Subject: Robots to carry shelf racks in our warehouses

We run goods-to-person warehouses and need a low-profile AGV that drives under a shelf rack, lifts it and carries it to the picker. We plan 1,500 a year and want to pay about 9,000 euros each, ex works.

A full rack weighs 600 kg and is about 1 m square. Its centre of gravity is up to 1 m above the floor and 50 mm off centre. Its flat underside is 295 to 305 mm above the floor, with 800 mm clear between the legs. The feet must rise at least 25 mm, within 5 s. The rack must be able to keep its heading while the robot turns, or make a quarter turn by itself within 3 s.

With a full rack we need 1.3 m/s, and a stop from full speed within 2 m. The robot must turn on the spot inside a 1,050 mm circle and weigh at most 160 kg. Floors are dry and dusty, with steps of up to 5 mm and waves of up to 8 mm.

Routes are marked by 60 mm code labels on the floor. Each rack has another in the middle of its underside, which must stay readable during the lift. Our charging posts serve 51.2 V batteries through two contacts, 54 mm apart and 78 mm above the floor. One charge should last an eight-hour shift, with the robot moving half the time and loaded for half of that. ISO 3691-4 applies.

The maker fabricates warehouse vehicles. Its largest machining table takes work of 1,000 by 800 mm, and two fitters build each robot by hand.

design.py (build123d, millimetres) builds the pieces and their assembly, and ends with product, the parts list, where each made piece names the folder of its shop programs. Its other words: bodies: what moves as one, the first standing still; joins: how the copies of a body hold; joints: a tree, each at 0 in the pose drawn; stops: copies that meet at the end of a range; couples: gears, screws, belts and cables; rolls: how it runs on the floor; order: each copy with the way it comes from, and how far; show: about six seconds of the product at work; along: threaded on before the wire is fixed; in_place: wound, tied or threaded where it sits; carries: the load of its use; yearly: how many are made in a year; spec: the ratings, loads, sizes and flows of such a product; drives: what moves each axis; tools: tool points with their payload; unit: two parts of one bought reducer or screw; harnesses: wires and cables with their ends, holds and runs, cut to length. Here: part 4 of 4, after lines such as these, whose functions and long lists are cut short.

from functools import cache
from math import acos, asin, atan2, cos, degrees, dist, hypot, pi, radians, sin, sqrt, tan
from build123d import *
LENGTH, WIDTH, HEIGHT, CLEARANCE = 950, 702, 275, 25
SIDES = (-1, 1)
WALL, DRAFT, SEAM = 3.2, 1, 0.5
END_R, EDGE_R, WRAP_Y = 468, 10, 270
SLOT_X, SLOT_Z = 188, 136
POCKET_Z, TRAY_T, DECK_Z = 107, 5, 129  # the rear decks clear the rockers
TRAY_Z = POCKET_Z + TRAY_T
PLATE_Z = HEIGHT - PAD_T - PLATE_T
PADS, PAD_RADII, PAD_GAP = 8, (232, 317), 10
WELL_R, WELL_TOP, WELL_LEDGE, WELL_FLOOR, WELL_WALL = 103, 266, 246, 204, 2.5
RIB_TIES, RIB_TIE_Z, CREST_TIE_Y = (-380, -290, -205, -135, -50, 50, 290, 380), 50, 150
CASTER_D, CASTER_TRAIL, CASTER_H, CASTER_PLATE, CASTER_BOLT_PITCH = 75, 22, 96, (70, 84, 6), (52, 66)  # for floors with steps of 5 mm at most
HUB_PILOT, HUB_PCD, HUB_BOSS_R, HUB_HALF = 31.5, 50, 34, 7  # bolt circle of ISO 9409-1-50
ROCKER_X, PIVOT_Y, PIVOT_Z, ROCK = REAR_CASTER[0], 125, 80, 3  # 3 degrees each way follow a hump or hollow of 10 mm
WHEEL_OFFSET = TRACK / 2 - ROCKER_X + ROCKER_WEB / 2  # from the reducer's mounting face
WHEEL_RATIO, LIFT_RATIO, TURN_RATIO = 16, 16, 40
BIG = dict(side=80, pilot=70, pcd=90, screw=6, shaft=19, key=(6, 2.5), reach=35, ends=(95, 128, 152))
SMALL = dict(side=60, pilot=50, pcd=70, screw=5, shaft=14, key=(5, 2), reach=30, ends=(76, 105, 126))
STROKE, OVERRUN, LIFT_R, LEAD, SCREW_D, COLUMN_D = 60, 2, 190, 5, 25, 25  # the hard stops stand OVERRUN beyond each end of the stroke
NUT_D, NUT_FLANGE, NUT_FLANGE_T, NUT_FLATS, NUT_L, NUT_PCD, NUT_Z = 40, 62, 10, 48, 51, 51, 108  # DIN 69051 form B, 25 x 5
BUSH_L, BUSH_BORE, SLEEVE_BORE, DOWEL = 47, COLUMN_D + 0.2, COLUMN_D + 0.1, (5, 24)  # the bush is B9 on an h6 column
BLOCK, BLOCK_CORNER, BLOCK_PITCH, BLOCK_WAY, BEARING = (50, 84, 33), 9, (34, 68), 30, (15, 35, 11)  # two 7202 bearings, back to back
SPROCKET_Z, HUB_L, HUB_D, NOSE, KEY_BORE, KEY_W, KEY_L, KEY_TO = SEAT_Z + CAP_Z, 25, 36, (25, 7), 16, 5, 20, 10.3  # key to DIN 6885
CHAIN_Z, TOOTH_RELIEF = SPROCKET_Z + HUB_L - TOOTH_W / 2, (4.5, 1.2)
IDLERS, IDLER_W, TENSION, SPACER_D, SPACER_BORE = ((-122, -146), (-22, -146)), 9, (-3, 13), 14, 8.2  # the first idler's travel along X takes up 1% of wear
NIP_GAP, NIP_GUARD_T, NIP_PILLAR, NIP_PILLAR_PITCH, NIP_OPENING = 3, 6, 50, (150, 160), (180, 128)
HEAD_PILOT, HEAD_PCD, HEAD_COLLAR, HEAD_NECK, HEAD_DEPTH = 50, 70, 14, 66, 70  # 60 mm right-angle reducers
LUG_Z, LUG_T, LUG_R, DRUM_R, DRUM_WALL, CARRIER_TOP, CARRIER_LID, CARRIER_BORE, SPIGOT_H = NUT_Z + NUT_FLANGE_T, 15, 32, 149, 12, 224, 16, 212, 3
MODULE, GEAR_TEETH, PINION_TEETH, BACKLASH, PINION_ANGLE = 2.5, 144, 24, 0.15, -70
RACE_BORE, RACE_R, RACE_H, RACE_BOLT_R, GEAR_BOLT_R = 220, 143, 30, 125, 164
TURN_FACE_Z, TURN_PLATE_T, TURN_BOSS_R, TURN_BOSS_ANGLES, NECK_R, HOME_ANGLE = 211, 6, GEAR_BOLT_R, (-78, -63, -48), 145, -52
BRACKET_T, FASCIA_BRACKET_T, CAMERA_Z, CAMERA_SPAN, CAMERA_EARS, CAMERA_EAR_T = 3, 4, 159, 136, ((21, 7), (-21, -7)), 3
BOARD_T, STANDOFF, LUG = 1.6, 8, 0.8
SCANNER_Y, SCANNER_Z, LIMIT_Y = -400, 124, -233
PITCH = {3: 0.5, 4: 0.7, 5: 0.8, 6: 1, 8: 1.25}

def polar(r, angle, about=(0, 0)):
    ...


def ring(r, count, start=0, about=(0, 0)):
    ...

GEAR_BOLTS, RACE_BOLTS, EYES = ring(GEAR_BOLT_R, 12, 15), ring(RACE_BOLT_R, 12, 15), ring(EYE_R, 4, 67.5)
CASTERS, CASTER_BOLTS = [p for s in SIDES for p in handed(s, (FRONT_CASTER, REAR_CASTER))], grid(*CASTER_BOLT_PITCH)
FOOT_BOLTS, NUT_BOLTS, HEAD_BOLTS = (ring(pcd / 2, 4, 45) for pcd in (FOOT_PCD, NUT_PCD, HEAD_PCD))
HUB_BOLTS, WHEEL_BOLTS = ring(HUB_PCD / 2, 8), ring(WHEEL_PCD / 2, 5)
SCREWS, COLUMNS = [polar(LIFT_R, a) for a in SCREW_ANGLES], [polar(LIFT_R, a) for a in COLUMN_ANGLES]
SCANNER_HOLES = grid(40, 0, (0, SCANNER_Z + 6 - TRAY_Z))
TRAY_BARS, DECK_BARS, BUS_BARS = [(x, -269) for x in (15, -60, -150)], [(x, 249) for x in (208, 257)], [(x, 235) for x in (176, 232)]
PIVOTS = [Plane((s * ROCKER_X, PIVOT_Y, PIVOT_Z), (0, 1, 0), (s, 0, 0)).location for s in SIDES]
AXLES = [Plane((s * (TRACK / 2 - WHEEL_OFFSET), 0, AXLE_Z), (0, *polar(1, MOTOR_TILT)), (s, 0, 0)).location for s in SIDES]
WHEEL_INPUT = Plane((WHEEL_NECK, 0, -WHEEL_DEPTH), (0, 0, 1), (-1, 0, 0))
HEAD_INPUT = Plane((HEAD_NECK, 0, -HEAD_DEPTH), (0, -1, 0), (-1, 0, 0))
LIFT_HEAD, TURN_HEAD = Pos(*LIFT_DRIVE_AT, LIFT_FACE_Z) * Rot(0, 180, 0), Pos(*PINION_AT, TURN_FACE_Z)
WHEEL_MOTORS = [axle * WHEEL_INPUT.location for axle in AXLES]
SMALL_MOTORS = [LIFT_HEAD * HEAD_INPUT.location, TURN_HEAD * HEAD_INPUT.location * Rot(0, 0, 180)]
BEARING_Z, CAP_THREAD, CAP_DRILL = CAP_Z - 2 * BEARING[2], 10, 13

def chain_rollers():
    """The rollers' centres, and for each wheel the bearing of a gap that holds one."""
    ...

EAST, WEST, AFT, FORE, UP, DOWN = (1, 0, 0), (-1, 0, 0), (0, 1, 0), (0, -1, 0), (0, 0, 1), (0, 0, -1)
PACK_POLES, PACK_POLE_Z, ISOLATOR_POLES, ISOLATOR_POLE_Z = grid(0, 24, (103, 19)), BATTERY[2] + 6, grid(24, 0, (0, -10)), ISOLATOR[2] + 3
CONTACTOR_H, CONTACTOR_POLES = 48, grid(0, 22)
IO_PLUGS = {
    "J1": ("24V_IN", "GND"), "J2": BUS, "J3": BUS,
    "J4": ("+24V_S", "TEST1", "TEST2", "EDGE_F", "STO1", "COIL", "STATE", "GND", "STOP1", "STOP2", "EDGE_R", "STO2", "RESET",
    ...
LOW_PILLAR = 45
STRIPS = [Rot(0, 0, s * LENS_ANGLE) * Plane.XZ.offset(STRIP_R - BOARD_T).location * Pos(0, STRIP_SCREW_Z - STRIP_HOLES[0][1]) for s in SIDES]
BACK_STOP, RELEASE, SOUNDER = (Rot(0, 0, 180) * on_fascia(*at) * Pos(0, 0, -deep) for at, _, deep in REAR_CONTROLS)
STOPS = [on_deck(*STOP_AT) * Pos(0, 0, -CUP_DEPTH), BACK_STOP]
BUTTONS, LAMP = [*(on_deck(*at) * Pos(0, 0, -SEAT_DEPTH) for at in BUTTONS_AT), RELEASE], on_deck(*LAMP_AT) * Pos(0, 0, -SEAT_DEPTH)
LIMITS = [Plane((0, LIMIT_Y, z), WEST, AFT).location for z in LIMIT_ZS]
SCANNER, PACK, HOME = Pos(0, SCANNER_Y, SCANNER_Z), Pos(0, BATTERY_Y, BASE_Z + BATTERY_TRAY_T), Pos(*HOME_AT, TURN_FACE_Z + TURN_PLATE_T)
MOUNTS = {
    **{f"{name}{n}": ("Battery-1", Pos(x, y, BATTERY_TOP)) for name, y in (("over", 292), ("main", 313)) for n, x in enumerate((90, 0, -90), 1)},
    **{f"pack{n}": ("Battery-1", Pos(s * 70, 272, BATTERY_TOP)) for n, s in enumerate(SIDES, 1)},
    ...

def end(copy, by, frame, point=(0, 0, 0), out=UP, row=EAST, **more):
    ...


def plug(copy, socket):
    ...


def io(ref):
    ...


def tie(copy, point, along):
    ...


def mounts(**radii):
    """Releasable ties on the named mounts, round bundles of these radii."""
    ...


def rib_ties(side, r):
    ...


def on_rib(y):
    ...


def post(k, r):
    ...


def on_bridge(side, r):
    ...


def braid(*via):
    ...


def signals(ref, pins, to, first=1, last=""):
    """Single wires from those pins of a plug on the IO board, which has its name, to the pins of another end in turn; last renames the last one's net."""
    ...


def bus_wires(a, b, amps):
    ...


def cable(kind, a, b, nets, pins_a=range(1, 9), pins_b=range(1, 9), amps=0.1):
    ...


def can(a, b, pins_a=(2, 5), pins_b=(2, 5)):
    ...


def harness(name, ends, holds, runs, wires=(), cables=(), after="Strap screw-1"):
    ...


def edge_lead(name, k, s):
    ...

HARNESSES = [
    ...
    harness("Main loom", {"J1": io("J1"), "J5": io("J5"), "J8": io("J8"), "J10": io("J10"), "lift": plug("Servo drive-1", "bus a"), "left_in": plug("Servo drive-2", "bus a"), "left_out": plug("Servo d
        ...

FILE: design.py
            {"way": post(1, 6.4), **rib_ties(-1, 6.4), "deck": post(4, 5.8), **mounts(pack1=4, pack2=3.8, lift_a=3.4, aisle=3.6, panel=2.8, floor2=1.9),
             **{f"{hand}_bus{n}": tie(f"{hand.title()} deck-1", (s * x, y, DECK_Z + r), EAST) for hand, s, r in (("left", -1, 4.7), ("right", 1, 3.6)) for n, (x, y) in enumerate(BUS_BARS, 1)},
             "bridge": on_bridge(-1, 2), "fore": on_rib(RIB_TIES[1]), "aft": on_rib(RIB_TIES[-2])},
            [["J1", 105, (-121, -278, 165), "way"], ["J5", 115, (-134, -278, 168), "way"], ["J8", 100, (-108, -278, 158), "way"], ["J10", 145, (-113, -285, 182), "way"], braid("way", 140, (-142, -244, 142), "lift_a", 125, (-270, -226, 150), (-290, -202, 168), "lift"),
             braid("way", 90, "rib1", 71, "rib2", 86, "rib3", 101, "rib4", 110, (-116, 100, 80), "crest", 105, (-132, 200, 98), "deck"), ["rib1", 110, "fore", 35, "front"], ["crest", 150, (-126, 230, 72), "aft", 35, "rear"],
             ["rib3", 95, (-90, -30, 68), "bridge"], ["bridge", 130, (-62, -38, 168), (-42, -12, 178), "up"], ["bridge", 80, (-52, -28, 138), "down"], ["rib4", 95, (-100, 92, 48), "floor2", 40, "imu"],
             braid("deck", 125, (-134, 230, 154), (-150, 236, 138), "left_bus1", 56, "left_bus2"), braid("left_bus2", 150, (-266, 205, 160), (-280, 165, 188), "left_in"), braid("left_bus2", 110, (-270, 226, 164), (-292, 212, 182), "left_out"),
             ["left_bus2", 135, (-266, 214, 160), (-276, 198, 176), "left_safe"], braid("deck", 145, (-133, 238, 168), (-140, 266, 146), (-176, 266, 138), "aisle"), ["aisle", 100, (-198, 300, 157), (-216, 290, 185), "converter"], ["aisle", 60, (-198, 314, 151), "coil"],
             braid("aisle", 62, "panel"), *(["panel", 115, point, name] for name, point in (("stop", (-160, 364, 160)), ("release", (-182, 368, 175)), ("sounder", (-210, 360, 178)))),
             braid("deck", 155, (-128, 250, 214), "pack1", 150, (0, 258, 220), "pack2", 180, (124, 255, 205), (140, 237, 152), "right_bus1", 56, "right_bus2", 150, (266, 205, 160), (280, 165, 188), "right"),
             ["right_bus2", 100, (266, 214, 160), (276, 198, 176), "right_safe"], ["pack2", 125, (128, 280, 200), "relay"], ["pack1", 85, (-25, 274, 230), "pack"]],
            [["24V_IN", "converter.1", "J1.1", "AWG18 red", 4.5], ["GND", "converter.2", "J1.2", "AWG18 black", 4.5], *bus_wires("lift", "left_in", 1.2), *bus_wires("left_out", "right", 0.6),
             *signals("J5", (1, 7, 2, 8), "stop"), *signals("J5", (3, 9), "front"), *signals("J5", (4, 10), "rear"), *signals("J5", (5, 11), "coil"), *signals("J5", (6, 12), "pack", 5),
             *signals("J8", (1, 2, 3, 4), "imu"), *signals("J8", (5, 6), "up", last=">RETURN"), *signals("J8", (7, 8), "down", last=">RETURN"),
             *signals("J10", (1, 2, 3), "left_safe"), *signals("J10", (4, 5, 6), "right_safe"), *signals("J10", (7, 8), "release"), *signals("J10", (9, 10), "sounder"),
             *signals("J10", (11, 12), "coil", 3), *signals("J10", (13, 14), "relay")],
            [can("lift", "left_in"), can("left_out", "pack", pins_b=(1, 2)), can("pack", "right", (3, 4))]),
    edge_lead("front", 1, -1), edge_lead("rear", 2, 1),
    harness("Lift bus", {"J3": io("J3"), "drive": plug("Servo drive-1", "bus b")}, mounts(lift_b=3.4),
            [braid("J3", 90, (-195, -297, 155), "lift_b", 115, (-268, -268, 140), (-290, -252, 166), "drive")], bus_wires("J3", "drive", 1.8), [can("J3", "drive")]),
    harness("Computer bus", {"J2": io("J2"), "computer": plug("Computer-1", "bus a")}, {}, [braid("J2", 200, (-40, -285, 178), (55, -284, 186), "computer")], bus_wires("J2", "computer", 1.3), [can("J2", "computer")]),
    harness("Plate bus", {"computer": plug("Computer-1", "bus b"), "drive": plug("Servo drive-3", "bus b")}, mounts(plate_b=3.4),
            [braid("computer", 41, "plate_b", 140, (274, -252, 142), (298, -214, 166), "drive")], bus_wires("computer", "drive", 0.6), [can("computer", "drive")]),
    harness("Safety link", {"J4": io("J4"), "safety": plug("Safety controller-1", "io")}, {}, [["J4", 100, (-45, -327, 185), "safety"]], signals("J4", range(1, 25), "safety")),
    harness("Scanner outputs", {"scanner": end("Scanner-1", "lead", SCANNER, (-28, -14, 0), WEST, AFT), "safety": plug("Safety controller-1", "scanner")}, {},
            [["scanner", 150, (-52, -400, 156), (-30, -368, 200), "safety"]], cables=[cable("8x0.14 cable", "scanner", "safety", ("+24V", "GND", "OSSD1", "OSSD2", "FIELD_A1", "FIELD_A2", "FIELD_B1", "FIELD_B2"), amps=0.2)]),
    harness("Scanner data", {"scanner": end("Scanner-1", "lead", SCANNER, (28, -14, 0), EAST, AFT), "computer": plug("Computer-1", "scanner")}, {},
            [["scanner", 120, (50, -392, 125), (28, -356, 126), "computer"]], cables=[{"kind": "Cat6", "d": 3.6, "from": "scanner", "to": "computer"}]),
    harness("Radio link", {"radio": plug("Radio-1", "usb"), "computer": plug("Computer-1", "radio")}, {}, [["radio", 115, (232, -380, 125), "computer"]], cables=[{"kind": "USB cable", "d": 3.5, "from": "radio", "to": "computer", "amps": 0.4}]),
    harness("Camera links", {"up": plug("Code camera-1", "usb"), "down": plug("Code camera-2", "usb"), "port1": plug("Computer-1", "up"), "port2": plug("Computer-1", "down")},
            {"way": post(2, 3.6), **mounts(floor1=3.6), "bridge": on_bridge(1, 3.7)},
            [["port1", 90, (28, -282, 150), "way"], ["port2", 90, (26, -284, 138), "way"], ["way", 126, (44, -242, 70), "floor1", 180, (62, -100, 68), "bridge"], ["bridge", 150, (58, -52, 165), (20, -64, 175), "up"], ["bridge", 120, (55, -54, 138), (20, -62, 141), "down"]],
            cables=[{"kind": "USB cable", "d": 3.5, "from": a, "to": b, "amps": 0.4} for a, b in (("port1", "up"), ("port2", "down"))]),
    harness("Limit sensors", {"J9": io("J9"), **{name: end(f"Limit sensor-{k}", "lead", LIMITS[k - 1], (14, 0, 4), EAST, UP) for k, name in ((1, "low"), (2, "high"))}}, {},
            [["low", 165, (-38, -250, 144), (-80, -295, 172), "J9"], ["high", 172, (-38, -250, 202), (-82, -300, 186), "J9"]],
            cables=[cable("3x0.14 cable", "J9", name, IO_PLUGS["J9"][n:n + 3], range(n + 1, n + 4)) for n, name in ((0, "low"), (3, "high"))]),
    harness("Front lights", {"J7": {**io("J7"), "after": "@front fascia"}, "left": {"board": "Strip board-1", "ref": "J1"}, "right": {"board": "Strip board-2", "ref": "J1"}},
            {f"tape{n}": {"by": "tape", "on": "Front fascia-1", "at": (*polar(END_R - WALL - 1.5, a - 90), SLOT_Z - 10), "along": (*polar(1, a), 0)} for n, a in enumerate((20, 7, -7, -16), 1)},
            [["right", 105, (210, -385, 134), "tape1", 106, "tape2", 115, "tape3", 74, "tape4", 120, (-160, -412, 135), (-158, -388, 155), "J7"], ["left", 100, (-190, -355, 160), "J7"]],
            signals("J7", (1, 2), "left", last=">RETURN") + signals("J7", (3, 4), "right", last=">RETURN"), after="Strip screw-4"),
    harness("Shell", {"J6": {**io("J6"), "after": "@shell"}, "stop": end("Stop button-1", "ferrule", STOPS[0], (0, 0, -34), DOWN, pitch=4), "lamp": end("Lamp-1", "lead", LAMP, (0, 0, -18), DOWN),
                      **{name: end(f"Push button-{k}", "solder", BUTTONS[k - 1], (0, 0, -28), DOWN, pitch=6) for k, name in ((1, "wake"), (2, "reset"))}}, mounts(roof1=2.3, roof2=3.1, roof3=3.1, roof4=3.1),
            [["stop", 135, (135, -325, 190), "roof2"], ["wake", 120, (215, -305, 210), (196, -268, 236), "roof1"], ["reset", 135, (246, -280, 212), (205, -256, 240), "roof1"], ["lamp", 90, (218, -264, 232), "roof1"],
             braid("roof1", 100, "roof2", 115, "roof3", 115, "roof4", 270, (-175, -290, 226), (-165, -350, 200), (-110, -374, 180), "J6")],
            signals("J6", (1, 6, 2, 7), "stop") + signals("J6", (3, 8), "wake") + signals("J6", (4, 9), "reset") + signals("J6", (5, 10), "lamp"), after="Lamp nut-1"),
]


# ---------------------------------------------------------------- product

def all_of(name, last, first=1):
    return [f"{name}-{k}" for k in range(first, last + 1)]


def share(name, count, k):
    """The k-th set of count copies."""
    return all_of(name, count * k, count * (k - 1) + 1)


def nth(k, *names):
    return [f"{name}-{k}" for name in names]


def put(copies, way=UP, travel=60):
    return {"put": [copies] if isinstance(copies, str) else copies, "from": list(way), "travel": travel}


def group(name, first, *steps):
    return {"group": name, "steps": [{"put": [first] if isinstance(first, str) else first}, *steps]}


def axis_of(frame, sign=1):
    return tuple(sign * frame.z_axis.direction)


def tapped(points, d, z0, z1, plane=Plane.XY, pitch=None, male=False):
    return [{"male": male, "d": d, "pitch": pitch or PITCH[d], "from": plane.from_local_coords((x, y, z0)), "to": plane.from_local_coords((x, y, z1))} for x, y in points]


def fine(d, pitch, z0, z1, male=False):
    return tapped([(0, 0)], d, z0, z1, pitch=pitch, male=male)


def bought(name, finish, grams, material="steel", threads=None):
    return {"bought": name, "finish": finish, "grams": grams, "material": material, **({"threads": threads} if threads else {})}


def hinge(name, on_body, point, way):
    return {"name": name, "type": "hinge", "on": on_body, "moves": name, "at": point, "axis": way}


def gearmotor_steps(frame, motor, k):
    """A servo motor goes into its reducer's keyed hub and takes four screws."""
    return [put(nth(k, f"{motor} motor", f"{motor} rotor", f"{motor} brake", f"{motor} encoder"), axis_of(frame, -1)), put(share(f"{motor} motor screw", 4, k), axis_of(frame, -1), 180)]


def caster_steps(k):
    """A caster takes two screws, is swung round, and takes the other two."""
    screws = share("Caster screw", 4, k)
    return [put(nth(k, "Caster plate", "Caster fork", "Caster wheels"), DOWN, 80), put(screws[::2], DOWN, 110),
            {**put(screws[1::2], DOWN, 110), "aside": {f"Caster wheels-{k}": [0, -2 * CASTER_TRAIL, 0]}}]


def idler_steps(k):
    return [put(f"Idler washer-{k}"), put(f"Idler screw-{k}"), put(f"Idler spacer-{k}", DOWN), put(nth(k, "Idler", "Idler race"), DOWN), put(f"Idler nut-{k}", DOWN)]


def panel_steps(*controls):
    """Each control goes in from outside and takes its nut inside."""
    return [step for name, k, frame in controls for step in (put(f"{name}-{k}", axis_of(frame)), put(f"{name} nut-{k}", axis_of(frame, -1)))]


def mounts_on(*seats):
    return [f"Tie mount-{k}" for k, (seat, _) in enumerate(MOUNTS.values(), 1) if seat in seats]


S355, S235, FREE, SHAFT, PLATE, SHEET, CAST = "structural steel S355", "mild steel S235", "free-cutting steel 11SMnPb30", "hardened shaft steel", "aluminium 6061-T6", "aluminium 5052-H32", "aluminium A356"
SILVER, SLATE = "#c4c8cc paint", "#4c555a plastic"
MADE = {
    (S355, "black paint"): ["Base plate", "Long rib", "Cross rib", "Side rib", "Pivot beam", "Pivot cheek", "Jack lug"],
    (S235, "black paint"): ["Battery tray"],
    (S235, "zinc steel"): ["Bearing cap", "Lift bracket", "Tension slider", "Pin keeper", "Stop sleeve", "Stop washer", "Turn plate", "Pinion guard", "Camera bridge", "Scanner bracket", "Limit bracket", "Limit flag", "Fascia bracket", "Battery strap"],
    (FREE, "blackened steel"): ["Column foot", "Drive post", "Idler spacer"],
    (SHAFT, "steel"): ["Pivot pin", "Column"],
    ("steel C45", "blackened steel"): ["Sprocket", "Pinion"],
    ("cast iron", "dark grey paint"): ["Wheel hub"],
    ("phosphor bronze", "bronze"): ["Guide bush"],
    ("copper", "copper"): ["Charge contact"],
    (CAST, "aluminium"): ["Caster pocket", "Rocker", "Carrier"],  # A356-T6, heat treated at the foundry
    (PLATE, "aluminium"): ["Post", "Deck post", "Bearing block", "Front tray", "Left deck", "Right deck"],
    (PLATE, "#8f8d88 paint"): ["Lift plate"],
    (SHEET, "#9a9892 paint"): ["Ring face"],
    ("TPU", "#c8641e plastic"): ["Tread"],
    ("rubber NBR", "#8c877e plastic"): ["Pad"],
    ("acetal (POM)", "black plastic"): ["Nip guard"],
    ("phenolic laminate", "black plastic"): ["Charge block"],
    ("ABS", "black plastic"): ["Camera well", "Slot liner"],
    ("acrylic", "clear"): ["Camera window"],
    ("ABS", SILVER): ["Shell", "Sill"],
    ("ABS", SLATE): ["Front fascia", "Rear fascia"],
    ("PC", "#3c9cff plastic"): ["Light lens"],
    ("FR4", "green plastic"): ["IO board", "Power board"],
    ("FR4", "black plastic"): ["Ring light", "Strip board"],
}
# Screws from M6 up are of class 10.9. Those in tapped metal are set with medium threadlocker, save at terminals and plastic covers
STANDARD = {
    "ISO4762 M3x6": ["Camera screw", "Board screw"], "ISO4762 M3x16": ["Well screw"], "ISO4762 M4x8": ["Inertial sensor screw", "Unit screw", "Bracket screw"],
    "ISO4762 M4x12": ["Cap screw"], "ISO4762 M5x8": ["Strap screw"], "ISO4762 M5x10": ["Camera bridge screw"], "ISO4762 M5x20": ["Servo motor screw"], "ISO4762 M5x40": ["Jack screw"],
    "ISO4762 M6x16": ["Pocket screw", "Foot screw"], "ISO4762 M6x20": ["Wheel motor screw", "Slider screw"], "ISO4762 M6x25": ["Wheel reducer screw", "Hub screw", "Lug screw"], "ISO4762 M6x40": ["Block screw"],
    "ISO4762 M8x16": ["Caster screw"], "ISO4762 M8x35": ["Race screw"],
    "ISO7380 M3x12": ["Guard screw"], "ISO7380 M4x8": ["Scanner screw", "Sill screw", "Tab screw"], "ISO7380 M5x6": ["Terminal screw"], "ISO7380 M5x10": ["Shell screw"],
    "ISO7380 M5x16": ["Reducer screw", "Tray screw", "Charge block screw"], "ISO7380 M6x12": ["Shaft screw"], "ISO7380 M8x16": ["Keeper screw"], "ISO7380 M8x20": ["Column screw", "Turn plate screw"], "ISO7380 M8x35": ["Idler screw"],
    "ISO10642 M3x10": ["Face screw", "Limit sensor screw"], "ISO10642 M4x16": ["Contact screw"], "ISO10642 M5x20": ["Post screw"], "ISO10642 M6x20": ["Lift bracket screw"], "ISO10642 M8x25": ["Socket screw", "Plate screw"],
    "TAPPING 2.9x9.5": ["Window screw", "Strip screw"], "ISO4032 M5": ["Jack nut"], "ISO7040 M8": ["Idler nut"],
    "ISO7089 M6": ["Slider washer"], "ISO7089 M8": ["Idler washer", "Turn plate washer"], f"ISO2338 {DOWEL[0]}x{DOWEL[1]}": ["Dowel"],
}
CASTER = "twin-wheel swivel castor 75 mm, polyurethane, 300 kg"
WHEEL_MOTOR = "servo motor 48 V 750 W, 2.4 N m, 3000 rpm, with 24 V brake and 17-bit safety encoder"
SERVO_MOTOR = "servo motor 48 V 400 W, 1.27 N m, 3000 rpm, with 24 V brake and absolute encoder"
WHEEL_GEAR = f"right-angle planetary wheel reducer {WHEEL_RATIO}:1, 100 N m, 8 kN radial, IP65"
LIFT_GEAR, PLATE_GEAR = (f"right-angle planetary reducer 60 mm, {ratio}:1, 40 N m, 64 N m peak" for ratio in (LIFT_RATIO, TURN_RATIO))
BALL_SCREW, SLEWING_RING = "rolled ball screw 25 x 5 with wipers, its end machined and its nut's flange tapped M6 to order", "sealed four-point slewing ring bearing 220 x 365 x 35, module 2.5, 144 teeth"
THRUST, IDLER = "angular contact ball bearing 7202 B 2RS", "idler sprocket 06B, 15 teeth, with ball bearing"
HEAD_THREADS = tapped(HEAD_BOLTS, 5, 0, -13) + tapped(ring(SMALL["pcd"] / 2, 4, 45), 5, 0, 15, HEAD_INPUT)
BOUGHT = {
    "Caster plate": bought(CASTER, "zinc steel", 370), "Caster fork": bought(CASTER, "zinc steel", 350), "Caster wheels": bought(CASTER, "#c8641e plastic", 480, "polyurethane"),
    "Pivot bush": bought("flanged PTFE-lined plain bush 20 x 23 x 21.5", "steel", 20),
    "Wheel reducer": bought(WHEEL_GEAR, "aluminium", 2900, threads=tapped(WHEEL_BOLTS, 6, 0, -14.5) + tapped(ring(BIG["pcd"] / 2, 4, 45), 6, 0, 15, WHEEL_INPUT)),
    "Wheel flange": bought(WHEEL_GEAR, "steel", 1700, threads=tapped(HUB_BOLTS, 6, WHEEL_OFFSET - HUB_HALF, WHEEL_OFFSET - HUB_HALF - 14)),
    "Wheel reducer input": bought(WHEEL_GEAR, "steel", 250),
    "Wheel motor": bought(WHEEL_MOTOR, "black paint", 1700, "aluminium"), "Wheel rotor": bought(WHEEL_MOTOR, "steel", 800),
    "Wheel brake": bought(WHEEL_MOTOR, "aluminium", 600), "Wheel encoder": bought(WHEEL_MOTOR, "black plastic", 100, "PA6"),
    "Servo motor": bought(SERVO_MOTOR, "black paint", 850, "aluminium"), "Servo rotor": bought(SERVO_MOTOR, "steel", 380),
    "Servo brake": bought(SERVO_MOTOR, "aluminium", 400), "Servo encoder": bought(SERVO_MOTOR, "black plastic", 70, "PA6"),
    "Lift reducer": bought(LIFT_GEAR, "aluminium", 1200, threads=HEAD_THREADS), "Plate reducer": bought(PLATE_GEAR, "aluminium", 1200, threads=HEAD_THREADS),
    "Lift reducer shaft": bought(LIFT_GEAR, "steel", 460, threads=fine(6, 1, HEAD_COLLAR + HUB_L - 1, HEAD_COLLAR + HUB_L - 15)),
    "Plate reducer shaft": bought(PLATE_GEAR, "steel", 460, threads=fine(6, 1, HEAD_COLLAR + HUB_L - 1, HEAD_COLLAR + HUB_L - 15)),
    "Lift reducer input": bought(LIFT_GEAR, "steel", 160), "Plate reducer input": bought(PLATE_GEAR, "steel", 160),
    "Ball screw": bought(BALL_SCREW, "steel", 580, threads=fine(BEARING[0], 1, 3, BEARING_Z + 2, male=True)),
    "Ball nut": bought(BALL_SCREW, "steel", 400, threads=tapped(NUT_BOLTS, 6, NUT_FLANGE_T, 0)),
    "Bearing outer ring": bought(THRUST, "steel", 24), "Bearing inner ring": bought(THRUST, "steel", 22),
    "Lock nut": bought("slotted lock nut M15x1, self-locking", "blackened steel", 15, threads=fine(BEARING[0], 1, 0, -7)),
    "Key": bought(f"parallel key DIN 6885 A 5 x 5 x {KEY_L}", "steel", 4), "Shaft washer": bought("washer ISO 7094 M6", "zinc steel", 5),
    "Chain": bought("roller chain 06B-1, 140 links", "blackened steel", 550),
    "Idler": bought(IDLER, "blackened steel", 57), "Idler race": bought(IDLER, "steel", 10),
    "Inner race": bought(SLEWING_RING, "steel", 6000), "Geared race": bought(SLEWING_RING, "steel", 7800, threads=tapped(GEAR_BOLTS, 8, PLATE_Z, PLATE_Z - RACE_H)),
    "Grease plug": bought("push-in blanking plug 30 mm", "#62665f plastic", 6, "rubber"),
    "Home sensor": bought("inductive sensor M12, 24 V PNP, 4 mm on all metals (factor 1)", "nickel", 30, "brass", fine(12, 1, -TURN_PLATE_T - 7, 0, male=True)),
    "Home sensor nut": bought("thin nut M12x1", "nickel", 4, "brass", fine(12, 1, 0, 4)),
    "Limit sensor": bought("flat inductive sensor, 24 V PNP, 4 mm on steel", "#e07818 plastic", 8, "PBT"),
    "Code camera": bought("global shutter code camera with lens, USB 5 V 2 W", "black paint", 110, "aluminium"),
    "Inertial sensor": bought("six-axis inertial sensor, 5 V, serial", "#b02a20 paint", 45, "aluminium"),
    "Scanner": bought("safety laser scanner 24 V 4 W, Ethernet, two safety outputs, four fields chosen by two complementary input pairs", "black plastic", 190, "aluminium", tapped([(x, z + TRAY_Z - SCANNER_Z) for x, z in SCANNER_HOLES], 4, 0, 8, Plane.XZ)),
    "Servo drive": bought("servo drive 24 to 80 V, 20 A, 60 A peak, CANopen, with STO, safe encoder output, brake output and release input", "dark grey paint", 280, "aluminium"),
    "Computer": bought("fanless computer 24 V 15 W", "aluminium", 800, "aluminium"),
    "Safety controller": bought("two-channel safety controller 24 V 3 W, with speed and direction monitor for two encoders", "yellow plastic", 180, "PC"),
    "Radio": bought("Wi-Fi radio with two aerials, USB 5 V 2 W", "black plastic", 90, "ABS"),
    "Converter": bought("DC/DC converter 36 to 72 V in, 24 V 120 W out", "aluminium", 220, "aluminium"),
    "Contactor": bought("sealed DC contactor 100 A with mirror contact, coil 24 V 3 W", "black plastic", 190, "PA6", tapped(CONTACTOR_POLES, 5, CONTACTOR_H, CONTACTOR_H - 11)),
    "Isolator": bought("rotary battery isolator switch 60 V 100 A, lockable", "#c8203c plastic", 130, "PA6", tapped(ISOLATOR_POLES, 5, ISOLATOR_POLE_Z, ISOLATOR_POLE_Z - 8)),
    "Brake chopper": bought("braking chopper 62 V with 1.8 ohm resistor, 3 kJ a stop, 50 W mean", "aluminium", 320, "aluminium"),
    "Battery": bought("LiFePO4 battery pack 51.2 V 30 Ah, 60 A, with BMS protection, thermistors, shunt, switched charge port and 60 A fuse", "#24508c paint", 14500, threads=tapped(PACK_POLES, 5, PACK_POLE_Z, PACK_POLE_Z - 8)),
    "Sounder": bought("flashing panel buzzer 22 mm, 24 V 0.5 W, 85 dB", "#e8a020 plastic", 20, "PC", fine(22, 1, -14, 0, male=True)),
    "Sounder nut": bought("panel nut M22x1", "black plastic", 2, "PA6", fine(22, 1, 0, 5)),
    "Contact edge": bought("self-adhesive safety contact edge with 8.2 kilohm end resistor", "#3a3d40 plastic", 110, "rubber EPDM"),
    "Stop button": bought("emergency stop switch 22 mm, 40 mm head, two break contacts, 24 V 2 A", "#c8203c plastic", 35, "PA6", fine(22, 1, -14, 0, male=True)),
    "Stop button nut": bought("panel nut M22x1", "black plastic", 2, "PA6", fine(22, 1, 0, 5)),
    "Push button": bought("stainless push switch 19 mm, 24 V 2 A", "stainless steel", 20, "stainless steel", fine(19, 1, -14, 0, male=True)),
    "Push button nut": bought("panel nut M19x1", "nickel", 3, "brass", fine(19, 1, 0, 3)),
    "Lamp": bought("LED panel lamp 8 mm, 24 V 0.3 W", "#d8a0a8 plastic", 4, "brass", fine(8, 0.75, -14, 0, male=True)),
    "Lamp nut": bought("panel nut M8x0.75", "nickel", 3, "brass", fine(8, 0.75, 0, 4)),
    "Board pillar": bought("hexagon pillar M3 x 8, male and female", "brass", 2, "brass", fine(3, 0.5, STANDOFF, 1.5) + fine(3, 0.5, 0, -4.5, male=True)),
    "Upper pillar": bought("hexagon pillar M3 x 45, male and female", "brass", 10, "brass", fine(3, 0.5, WELL_FLOOR - CAMERA_Z, WELL_FLOOR - CAMERA_Z - 10) + fine(3, 0.5, 0, -8, male=True)),
    "Lower pillar": bought("hexagon pillar M3 x 45, female", "brass", 9, "brass", fine(3, 0.5, LOW_PILLAR, LOW_PILLAR - 10) + fine(3, 0.5, 0, 10)),
    "Guard pillar": bought("hexagon pillar M3 x 50, male and female", "zinc steel", 10, threads=fine(3, 0.5, NIP_PILLAR, NIP_PILLAR - 10) + fine(3, 0.5, 0, -6, male=True)),
    "Strap foam": bought("self-adhesive EPDM foam tape 25 x 6", "black plastic", 4, "foam"),
    "Tie post": bought("hexagon pillar M3 x 15, male and female", "brass", 3, "brass", fine(3, 0.5, 0, -4.5, male=True)),
    "Tie mount": bought("adhesive cable tie mount 19 x 19", "black plastic", 1, "PA6"),
}
HANDS = ((1, "left", WEST), (2, "right", EAST))
CHAIN_LINKS = (("screw 2", "Sprocket-2"), ("screw 3", "Sprocket-3"), ("lift shaft", "Sprocket-4"), ("idler 1", "Idler-1"), ("idler 2", "Idler-2"))

product = {
    "name": "Low-profile rack-lifting AGV, 600 kg",
    "yearly": 1500,
    "pieces": {
        **{name: {"folder": name.lower().replace(" ", "_"), "material": material, "finish": finish} for (material, finish), names in MADE.items() for name in names},
        **{name: {"bought": size} for size, names in STANDARD.items() for name in names},
        "Fascia screw": {"bought": "ISO7380 M4x20", "finish": "zinc steel"},
        **BOUGHT,
    },
    "bodies": {
        "frame": ["Base plate-1"],
        **{f"{hand} suspension": nth(k, "Rocker", "Wheel reducer", "Wheel motor", "Wheel brake", "Wheel encoder") + share("Pivot bush", 2, k) + nth(2 * k, "Caster plate") + share("Caster screw", 4, 2 * k)
           + share("Wheel reducer screw", 5, k) + share("Wheel motor screw", 4, k) + mounts_on(f"Wheel encoder-{k}") for k, hand, _ in HANDS},
        **{f"{hand} wheel": nth(k, "Wheel flange", "Wheel hub", "Tread") + share("Hub screw", 8, k) for k, hand, _ in HANDS},
        **{f"{hand} rotor": nth(k, "Wheel rotor", "Wheel reducer input") for k, hand, _ in HANDS},
        **{f"swivel {k}": [f"Caster fork-{k}"] for k in (1, 2, 3, 4)},
        **{f"caster {k}": [f"Caster wheels-{k}"] for k in (1, 2, 3, 4)},
        **{f"screw {k}": nth(k, "Ball screw", "Lock nut", "Sprocket", "Key") + share("Bearing inner ring", 2, k) for k in (1, 2, 3)},
        **{f"idler {k}": [f"Idler-{k}"] for k in (1, 2)},
        "lift shaft": ["Lift reducer shaft-1", "Sprocket-4", "Key-4", "Shaft washer-1", "Shaft screw-1"],
        "lift rotor": ["Servo rotor-1", "Lift reducer input-1"],
        "carrier": nth(1, "Carrier", "Limit flag", "Turn plate", "Pinion guard", "Plate reducer", "Inner race", "Home sensor", "Home sensor nut") + nth(2, "Servo motor", "Servo brake", "Servo encoder") + all_of("Ball nut", 3) + all_of("Guide bush", 3)
        + all_of("Lug screw", 24) + all_of("Dowel", 3) + all_of("Turn plate washer", 3) + all_of("Turn plate screw", 3)
        + all_of("Race screw", 12) + share("Reducer screw", 4, 2) + share("Servo motor screw", 4, 2) + mounts_on("Servo motor-2", "Servo brake-2"),
        "pinion": ["Plate reducer shaft-1", "Pinion-1", "Key-5", "Shaft washer-2", "Shaft screw-2"],
        "plate rotor": ["Servo rotor-2", "Plate reducer input-1"],
        "plate": nth(1, "Geared race", "Lift plate", "Ring face", "Grease plug") + all_of("Pad", PADS) + all_of("Plate screw", 12) + all_of("Face screw", 8),
    },
    "joins": [
        *([piece, "Base plate-1", "weld"] for piece in all_of("Long rib", 2) + all_of("Cross rib", 2) + all_of("Side rib", 2) + all_of("Pivot cheek", 4) + nth(1, "Pivot beam", "Jack lug", "Battery tray")),  # MAG stitch welds
        *([piece, "Pivot beam-1", "weld"] for piece in all_of("Long rib", 2) + all_of("Pivot cheek", 4)),  # the halvings are welded all round
        *([cross, long, "weld"] for cross in all_of("Cross rib", 2) for long in all_of("Long rib", 2)),
        *([bush, f"Rocker-{k}", "press"] for k in (1, 2) for bush in share("Pivot bush", 2, k)),
        *([dowel, "Carrier-1", "press"] for dowel in all_of("Dowel", 3)),
        ["Pinion guard-1", "Turn plate-1", "weld"],  # TIG stitches outside
        *([f"Tread-{k}", f"Wheel hub-{k}", "overmould"] for k in (1, 2)),  # the rim is blasted and primed first
        *([f"Strap foam-{k}", f"Battery strap-{k}", "glue"] for k in (1, 2)),
        *([pad, "Lift plate-1", "glue"] for pad in all_of("Pad", PADS)),
        *([f"Stop sleeve-{k}", f"Column-{k}", "glue"] for k in (1, 2, 3)),  # retaining compound, against rattling
        ["Grease plug-1", "Lift plate-1", "press"],
        *([f"Contact edge-{k}", f"Sill-{k}", "glue"] for k in (1, 2)),
        *([piece, "Front fascia-1", "glue"] for piece in all_of("Light lens", 2) + ["Slot liner-1"]),
        *([f"Tie mount-{k}", seat, "glue"] for k, (seat, _) in enumerate(MOUNTS.values(), 1)),
    ],
    "joints": [
        *({**hinge(f"{hand} suspension", "frame", PIVOTS[k - 1].position, EAST), "range": [-ROCK, ROCK]} for k, hand, _ in HANDS),
        *(hinge(f"{hand} wheel", f"{hand} suspension", AXLES[k - 1].position, EAST) for k, hand, _ in HANDS),
        *(hinge(f"{hand} rotor", f"{hand} suspension", WHEEL_MOTORS[k - 1].position, axis_of(WHEEL_MOTORS[k - 1])) for k, hand, _ in HANDS),
        *(hinge(f"swivel {k}", body, (*CASTERS[k - 1], CASTER_H - 10), UP) for k, body in enumerate(("frame", "left suspension", "frame", "right suspension"), 1)),
        *(hinge(f"caster {k}", f"swivel {k}", (x, y + CASTER_TRAIL, CASTER_D / 2), EAST) for k, (x, y) in enumerate(CASTERS, 1)),
        {"name": "lift", "type": "slide", "on": "frame", "moves": "carrier", "at": (*COLUMNS[2], LUG_Z), "axis": UP, "range": [-OVERRUN, STROKE + OVERRUN]},
        *(hinge(f"screw {k}", "frame", (x, y, SPROCKET_Z - BEARING[2]), UP) for k, (x, y) in enumerate(SCREWS, 1)),
        *(hinge(f"idler {k}", "frame", (x, y, CHAIN_Z), UP) for k, (x, y) in enumerate(IDLERS, 1)),
        hinge("lift shaft", "frame", LIFT_HEAD.position, UP),
        hinge("lift rotor", "frame", SMALL_MOTORS[0].position, EAST),
        hinge("plate", "carrier", (0, 0, PLATE_Z - RACE_H / 2), UP),
        hinge("pinion", "carrier", TURN_HEAD.position, UP),
        hinge("plate rotor", "carrier", SMALL_MOTORS[1].position, EAST),
    ],
    "stops": [
        *({"joint": f"{hand} suspension", "at": s * ROCK, "between": [f"Rocker-{k}", "Base plate-1"]} for k, hand, _ in HANDS for s in SIDES),
        {"joint": "lift", "at": -OVERRUN, "between": ["Guide bush-3", "Stop sleeve-3"]},
        {"joint": "lift", "at": STROKE + OVERRUN, "between": ["Guide bush-3", "Stop washer-3"]},
    ],

    "couples": [
        *({"follows": f"{hand} rotor", "drive": f"{hand} wheel", "ratio": WHEEL_RATIO, "between": nth(k, "Wheel reducer input", "Wheel flange"), "unit": True} for k, hand, _ in HANDS),
        {"follows": "screw 1", "drive": "lift", "ratio": -360 / LEAD, "between": ["Ball screw-1", "Ball nut-1"], "unit": True},
        *({"follows": joint, "drive": "screw 1", "between": [wheel, "Sprocket-1"], "belt": "Chain-1", "crossed": wheel.startswith("Idler")} for joint, wheel in CHAIN_LINKS),
        {"follows": "lift rotor", "drive": "lift shaft", "ratio": LIFT_RATIO, "between": ["Lift reducer input-1", "Lift reducer shaft-1"], "unit": True},
        {"follows": "pinion", "drive": "plate", "ratio": -GEAR_TEETH / PINION_TEETH, "between": ["Pinion-1", "Geared race-1"]},
        {"follows": "plate rotor", "drive": "pinion", "ratio": TURN_RATIO, "between": ["Plate reducer input-1", "Plate reducer shaft-1"], "unit": True},
    ],
    "drives": [
        *({"joint": f"{hand} wheel", "by": nth(k, "Wheel motor", "Wheel rotor"), "rated": 36, "peak": 100, "speed": 1125, "brake": True} for k, hand, _ in HANDS),  # 1.96 m/s; peak torque is for pulling away, up to 0.8 m/s
        {"joint": "lift", "by": nth(1, "Servo motor", "Servo rotor"), "rated": 12000, "peak": 12000, "speed": 15, "brake": True},  # motor and gearing give 20 kN; the drive's current limit spares the stops
        {"joint": "plate", "by": nth(2, "Servo motor", "Servo rotor"), "rated": 230, "peak": 360, "speed": 60, "brake": True},  # limited by the reducer
    ],
    "tools": [{"on": "Lift plate-1", "at": [0, 0, HEIGHT], "payload_kg": 600}],
    "carries": [{"on": all_of("Pad", PADS), "newtons": 5900}],
    "rolls": {"along": FORE, "wheels": [["left wheel", "Tread-1"], ["right wheel", "Tread-2"], *([f"caster {k}", f"Caster wheels-{k}"] for k in (1, 2, 3, 4))]},  # it also steers and spins, by the wheels' difference in speed
    "harnesses": HARNESSES,
    "order": [
        {"put": ["Base plate-1"]},
        put("Battery tray-1"), put(all_of("Long rib", 2)), put(all_of("Cross rib", 2) + all_of("Side rib", 2) + ["Pivot beam-1", "Jack lug-1"]), put(all_of("Pivot cheek", 4)),
        put(mounts_on("Base plate-1")), put(all_of("Deck post", 6) + all_of("Drive post", 5)), put(all_of("Post screw", 10, 5) + all_of("Lift bracket screw", 5), DOWN, 24),
        *(step for n, k in ((1, 1), (2, 3)) for step in (group(f"caster {k}", f"Caster pocket-{n}", *caster_steps(k)), put(f"@caster {k}", UP, 250))),
        put(all_of("Pocket screw", 8)), put("Brake chopper-1"), put(all_of("Unit screw", 40, 37)),
        *(step for k in (1, 2, 3) for step in (group(f"column {k}", f"Column foot-{k}", put(f"Column-{k}"), put(f"Socket screw-{k}", DOWN)), put(f"@column {k}"))),
        put(all_of("Foot screw", 12)), put(all_of("Stop sleeve", 3), UP, 170),
        *(step for k in (1, 2, 3) for step in (
            group(f"spindle {k}", nth(k, "Ball screw", "Ball nut"), put(f"Key-{k}", (*polar(1, chain_rollers()[1][(0, 1, 5)[k - 1]]), 0), 40), put(f"Sprocket-{k}", DOWN)),
            group(f"screw {k}", f"Bearing block-{k}", *(put(nth(n, "Bearing outer ring", "Bearing inner ring")) for n in (2 * k - 1, 2 * k)), put(f"Bearing cap-{k}"), put(share("Cap screw", 4, k)),
                  put(f"@spindle {k}"), put(f"Lock nut-{k}", DOWN)),
            put(f"@screw {k}"))),
        put(all_of("Block screw", 12)),
        group("tensioner", "Tension slider-1", *idler_steps(1)), put("@tensioner", UP, 220), put(all_of("Slider washer", 2)), put(all_of("Slider screw", 2)),
        group("lift drive", nth(1, "Lift reducer", "Lift reducer shaft", "Lift reducer input"), *gearmotor_steps(SMALL_MOTORS[0], "Servo", 1), put("Lift bracket-1", DOWN), put(share("Reducer screw", 4, 1), DOWN),
              put("Key-4", (*polar(1, chain_rollers()[1][3]), 0), 20), put("Sprocket-4", DOWN), put("Shaft washer-1", DOWN), put("Shaft screw-1", DOWN), *idler_steps(2)),
        put("@lift drive", UP, 220), put(all_of("Lift bracket screw", 8, 6)),
        {"put": ["Chain-1"], "in_place": "threaded"},  # laid in from above and closed while the three ball nuts rest on like gauge blocks, their flats along the radius
        group("jack", "Jack screw-1", put("Jack nut-1", EAST)), put("@jack", WEST, 40),
        put(all_of("Fascia bracket", 4)), put(all_of("Bracket screw", 12, 5)),
        *(step for k, out in ((1, FORE), (2, AFT)) for step in (group(f"sill {k}", f"Sill-{k}", put(f"Contact edge-{k}", out)), put(f"@sill {k}", out))),
        put(all_of("Sill screw", 12)),
        *(step for k, hand, out in HANDS for step in (
            group(f"{hand} wheel", f"Wheel hub-{k}", put(f"Tread-{k}", out)),
            group(f"{hand} rocker", f"Rocker-{k}", put(f"Pivot bush-{2 * k - 1}", out), put(f"Pivot bush-{2 * k}", axis_of(PIVOTS[k - 1], -1)), *caster_steps(2 * k)),
            group(f"{hand} module", nth(k, "Wheel reducer", "Wheel flange", "Wheel reducer input"), *gearmotor_steps(WHEEL_MOTORS[k - 1], "Wheel", k), put(mounts_on(f"Wheel encoder-{k}"), out),
                  put(f"@{hand} rocker", out, 100), put(share("Wheel reducer screw", 5, k), out), put(f"@{hand} wheel", out), put(share("Hub screw", 8, k), out)),
            group(f"{hand} pin", f"Pivot pin-{k}", put(f"Pin keeper-{k}", out), put(f"Keeper screw-{2 * k - 1}", out)),
            put(f"@{hand} module", UP, 250), put(f"@{hand} pin", out, 130), put(f"Keeper screw-{2 * k}", out))),
        group("tray", "Front tray-1", put(mounts_on("Front tray-1"))), put("@tray", FORE, 200), put(["Left deck-1", "Right deck-1"], AFT, 350), put(all_of("Tray screw", 4) + all_of("Post screw", 16, 11)),
        put(all_of("Post", 4), UP, 230), put(all_of("Post screw", 4), DOWN, 24),
        put(mounts_on("Left deck-1", "Right deck-1") + all_of("Tie post", 5)),
        put("Inertial sensor-1"), put(all_of("Inertial sensor screw", 4)),
        group("cameras", "Camera bridge-1", put("Code camera-1"), put("Code camera-2", DOWN, 140), put(all_of("Camera screw", 2)), put(all_of("Camera screw", 4, 3), DOWN, 140),
              put(all_of("Upper pillar", 4)), put(all_of("Lower pillar", 4), DOWN, 140), put("Ring light-2", DOWN, 100), put(all_of("Camera screw", 8, 5), DOWN, 100)),
        put("@cameras", UP, 230), put(all_of("Camera bridge screw", 4), UP, 200),
        put(all_of("Guard pillar", 4)), put("Nip guard-1", UP, 180), put(all_of("Guard screw", 4)),
        put("Camera well-1"), put("Ring light-1"), put(all_of("Well screw", 4), UP, 80), put("Camera window-1"), put(all_of("Window screw", 6)),
        group("charge port", "Charge block-1", put(all_of("Charge contact", 2), AFT), put(all_of("Contact screw", 4), AFT)),
        put("@charge port"), put(all_of("Charge block screw", 2)),
        put(all_of("Servo drive", 4) + nth(1, "Computer", "Safety controller", "Radio", "Converter", "Contactor", "Isolator")), put(all_of("Unit screw", 36)),
        put(all_of("Board pillar", 12)), put(["IO board-1", "Power board-1"]), put(all_of("Board screw", 12)),
        group("scanner", "Scanner bracket-1", put("Scanner-1", FORE), put(all_of("Scanner screw", 2), AFT)),
        group("limits", "Limit bracket-1", put(all_of("Limit sensor", 2), AFT), put(all_of("Limit sensor screw", 4), AFT)),
        put("@scanner"), put("@limits"), put(all_of("Bracket screw", 4)),
        put("Battery-1", UP, 230), put(mounts_on("Battery-1")),
        *(step for k in (1, 2) for step in (group(f"strap {k}", f"Battery strap-{k}", put(f"Strap foam-{k}", DOWN, 110)), put(f"@strap {k}", UP, 110))), put(all_of("Strap screw", 4), UP, 110),
        put(all_of("Terminal screw", 6)), put(all_of("Terminal screw", 8, 7), AFT),
        group("turn plate", "Turn plate-1", put("Pinion guard-1")),
        group("plate drive", nth(1, "Plate reducer", "Plate reducer shaft", "Plate reducer input"), *gearmotor_steps(SMALL_MOTORS[1], "Servo", 2), put("@turn plate"), put(share("Reducer screw", 4, 2)),
              put("Key-5", (*polar(1, PINION_ANGLE + 180 + 180 / PINION_TEETH), 0), 20), put("Pinion-1"), put("Shaft washer-2"), put("Shaft screw-2"), put("Home sensor-1"), put("Home sensor nut-1", DOWN), put(mounts_on("Servo motor-2", "Servo brake-2"))),
        group("carrier", "Carrier-1", put(all_of("Guide bush", 3) + all_of("Dowel", 3), DOWN), put("Limit flag-1", UP, 130), put(all_of("Lug screw", 12), UP, 130)),
        put("@carrier", UP, 170), put(all_of("Lug screw", 24, 13), UP, 130), put(all_of("Stop washer", 3)), put(all_of("Column screw", 3)),
        put("@plate drive", UP, 160), put(all_of("Turn plate washer", 3)), put(all_of("Turn plate screw", 3)),
        put(["Inner race-1", "Geared race-1"]), put(all_of("Race screw", 12)),
        group("front fascia", "Front fascia-1", put(all_of("Light lens", 2)), put("Slot liner-1", AFT),
              *(step for k in (1, 2) for step in (put(f"Strip board-{k}", axis_of(STRIPS[k - 1], -1)), put(share("Strip screw", 2, k), axis_of(STRIPS[k - 1], -1))))),
        group("rear fascia", "Rear fascia-1", *panel_steps(("Stop button", 2, BACK_STOP), ("Push button", 3, RELEASE), ("Sounder", 1, SOUNDER))),
        put("@front fascia", FORE, 200), put("@rear fascia", AFT, 200), put(all_of("Fascia screw", 2), FORE), put(all_of("Fascia screw", 4, 3), AFT), put(all_of("Tab screw", 4)),
        group("shell", "Shell-1", put(mounts_on("Shell-1"), DOWN), *panel_steps(("Stop button", 1, STOPS[0]), ("Push button", 1, BUTTONS[0]), ("Push button", 2, BUTTONS[1]), ("Lamp", 1, LAMP))),
        put("@shell", UP, 250), put(all_of("Shell screw", 4)),
        group("plate", "Lift plate-1", put(all_of("Pad", PADS)), put("Ring face-1"), put(all_of("Face screw", 8)), put("Grease plug-1")),
        put("@plate"), put(all_of("Plate screw", 12)),
    ],
    "show": [
        {"move": {"roll": 500}, "seconds": 1.5},
        {"light": True, "move": {"lift": STROKE}, "seconds": 1.5},
        {"move": {"plate": 180}, "seconds": 1.5},
        {"move": {"roll": 0}, "seconds": 1.5},
        {"move": {"lift": 0}, "seconds": 1},
    ],
    "spec": {"size": [WIDTH, LENGTH, HEIGHT], "grams": 144000, "volts": 51.2, "run_hours": 8},
}
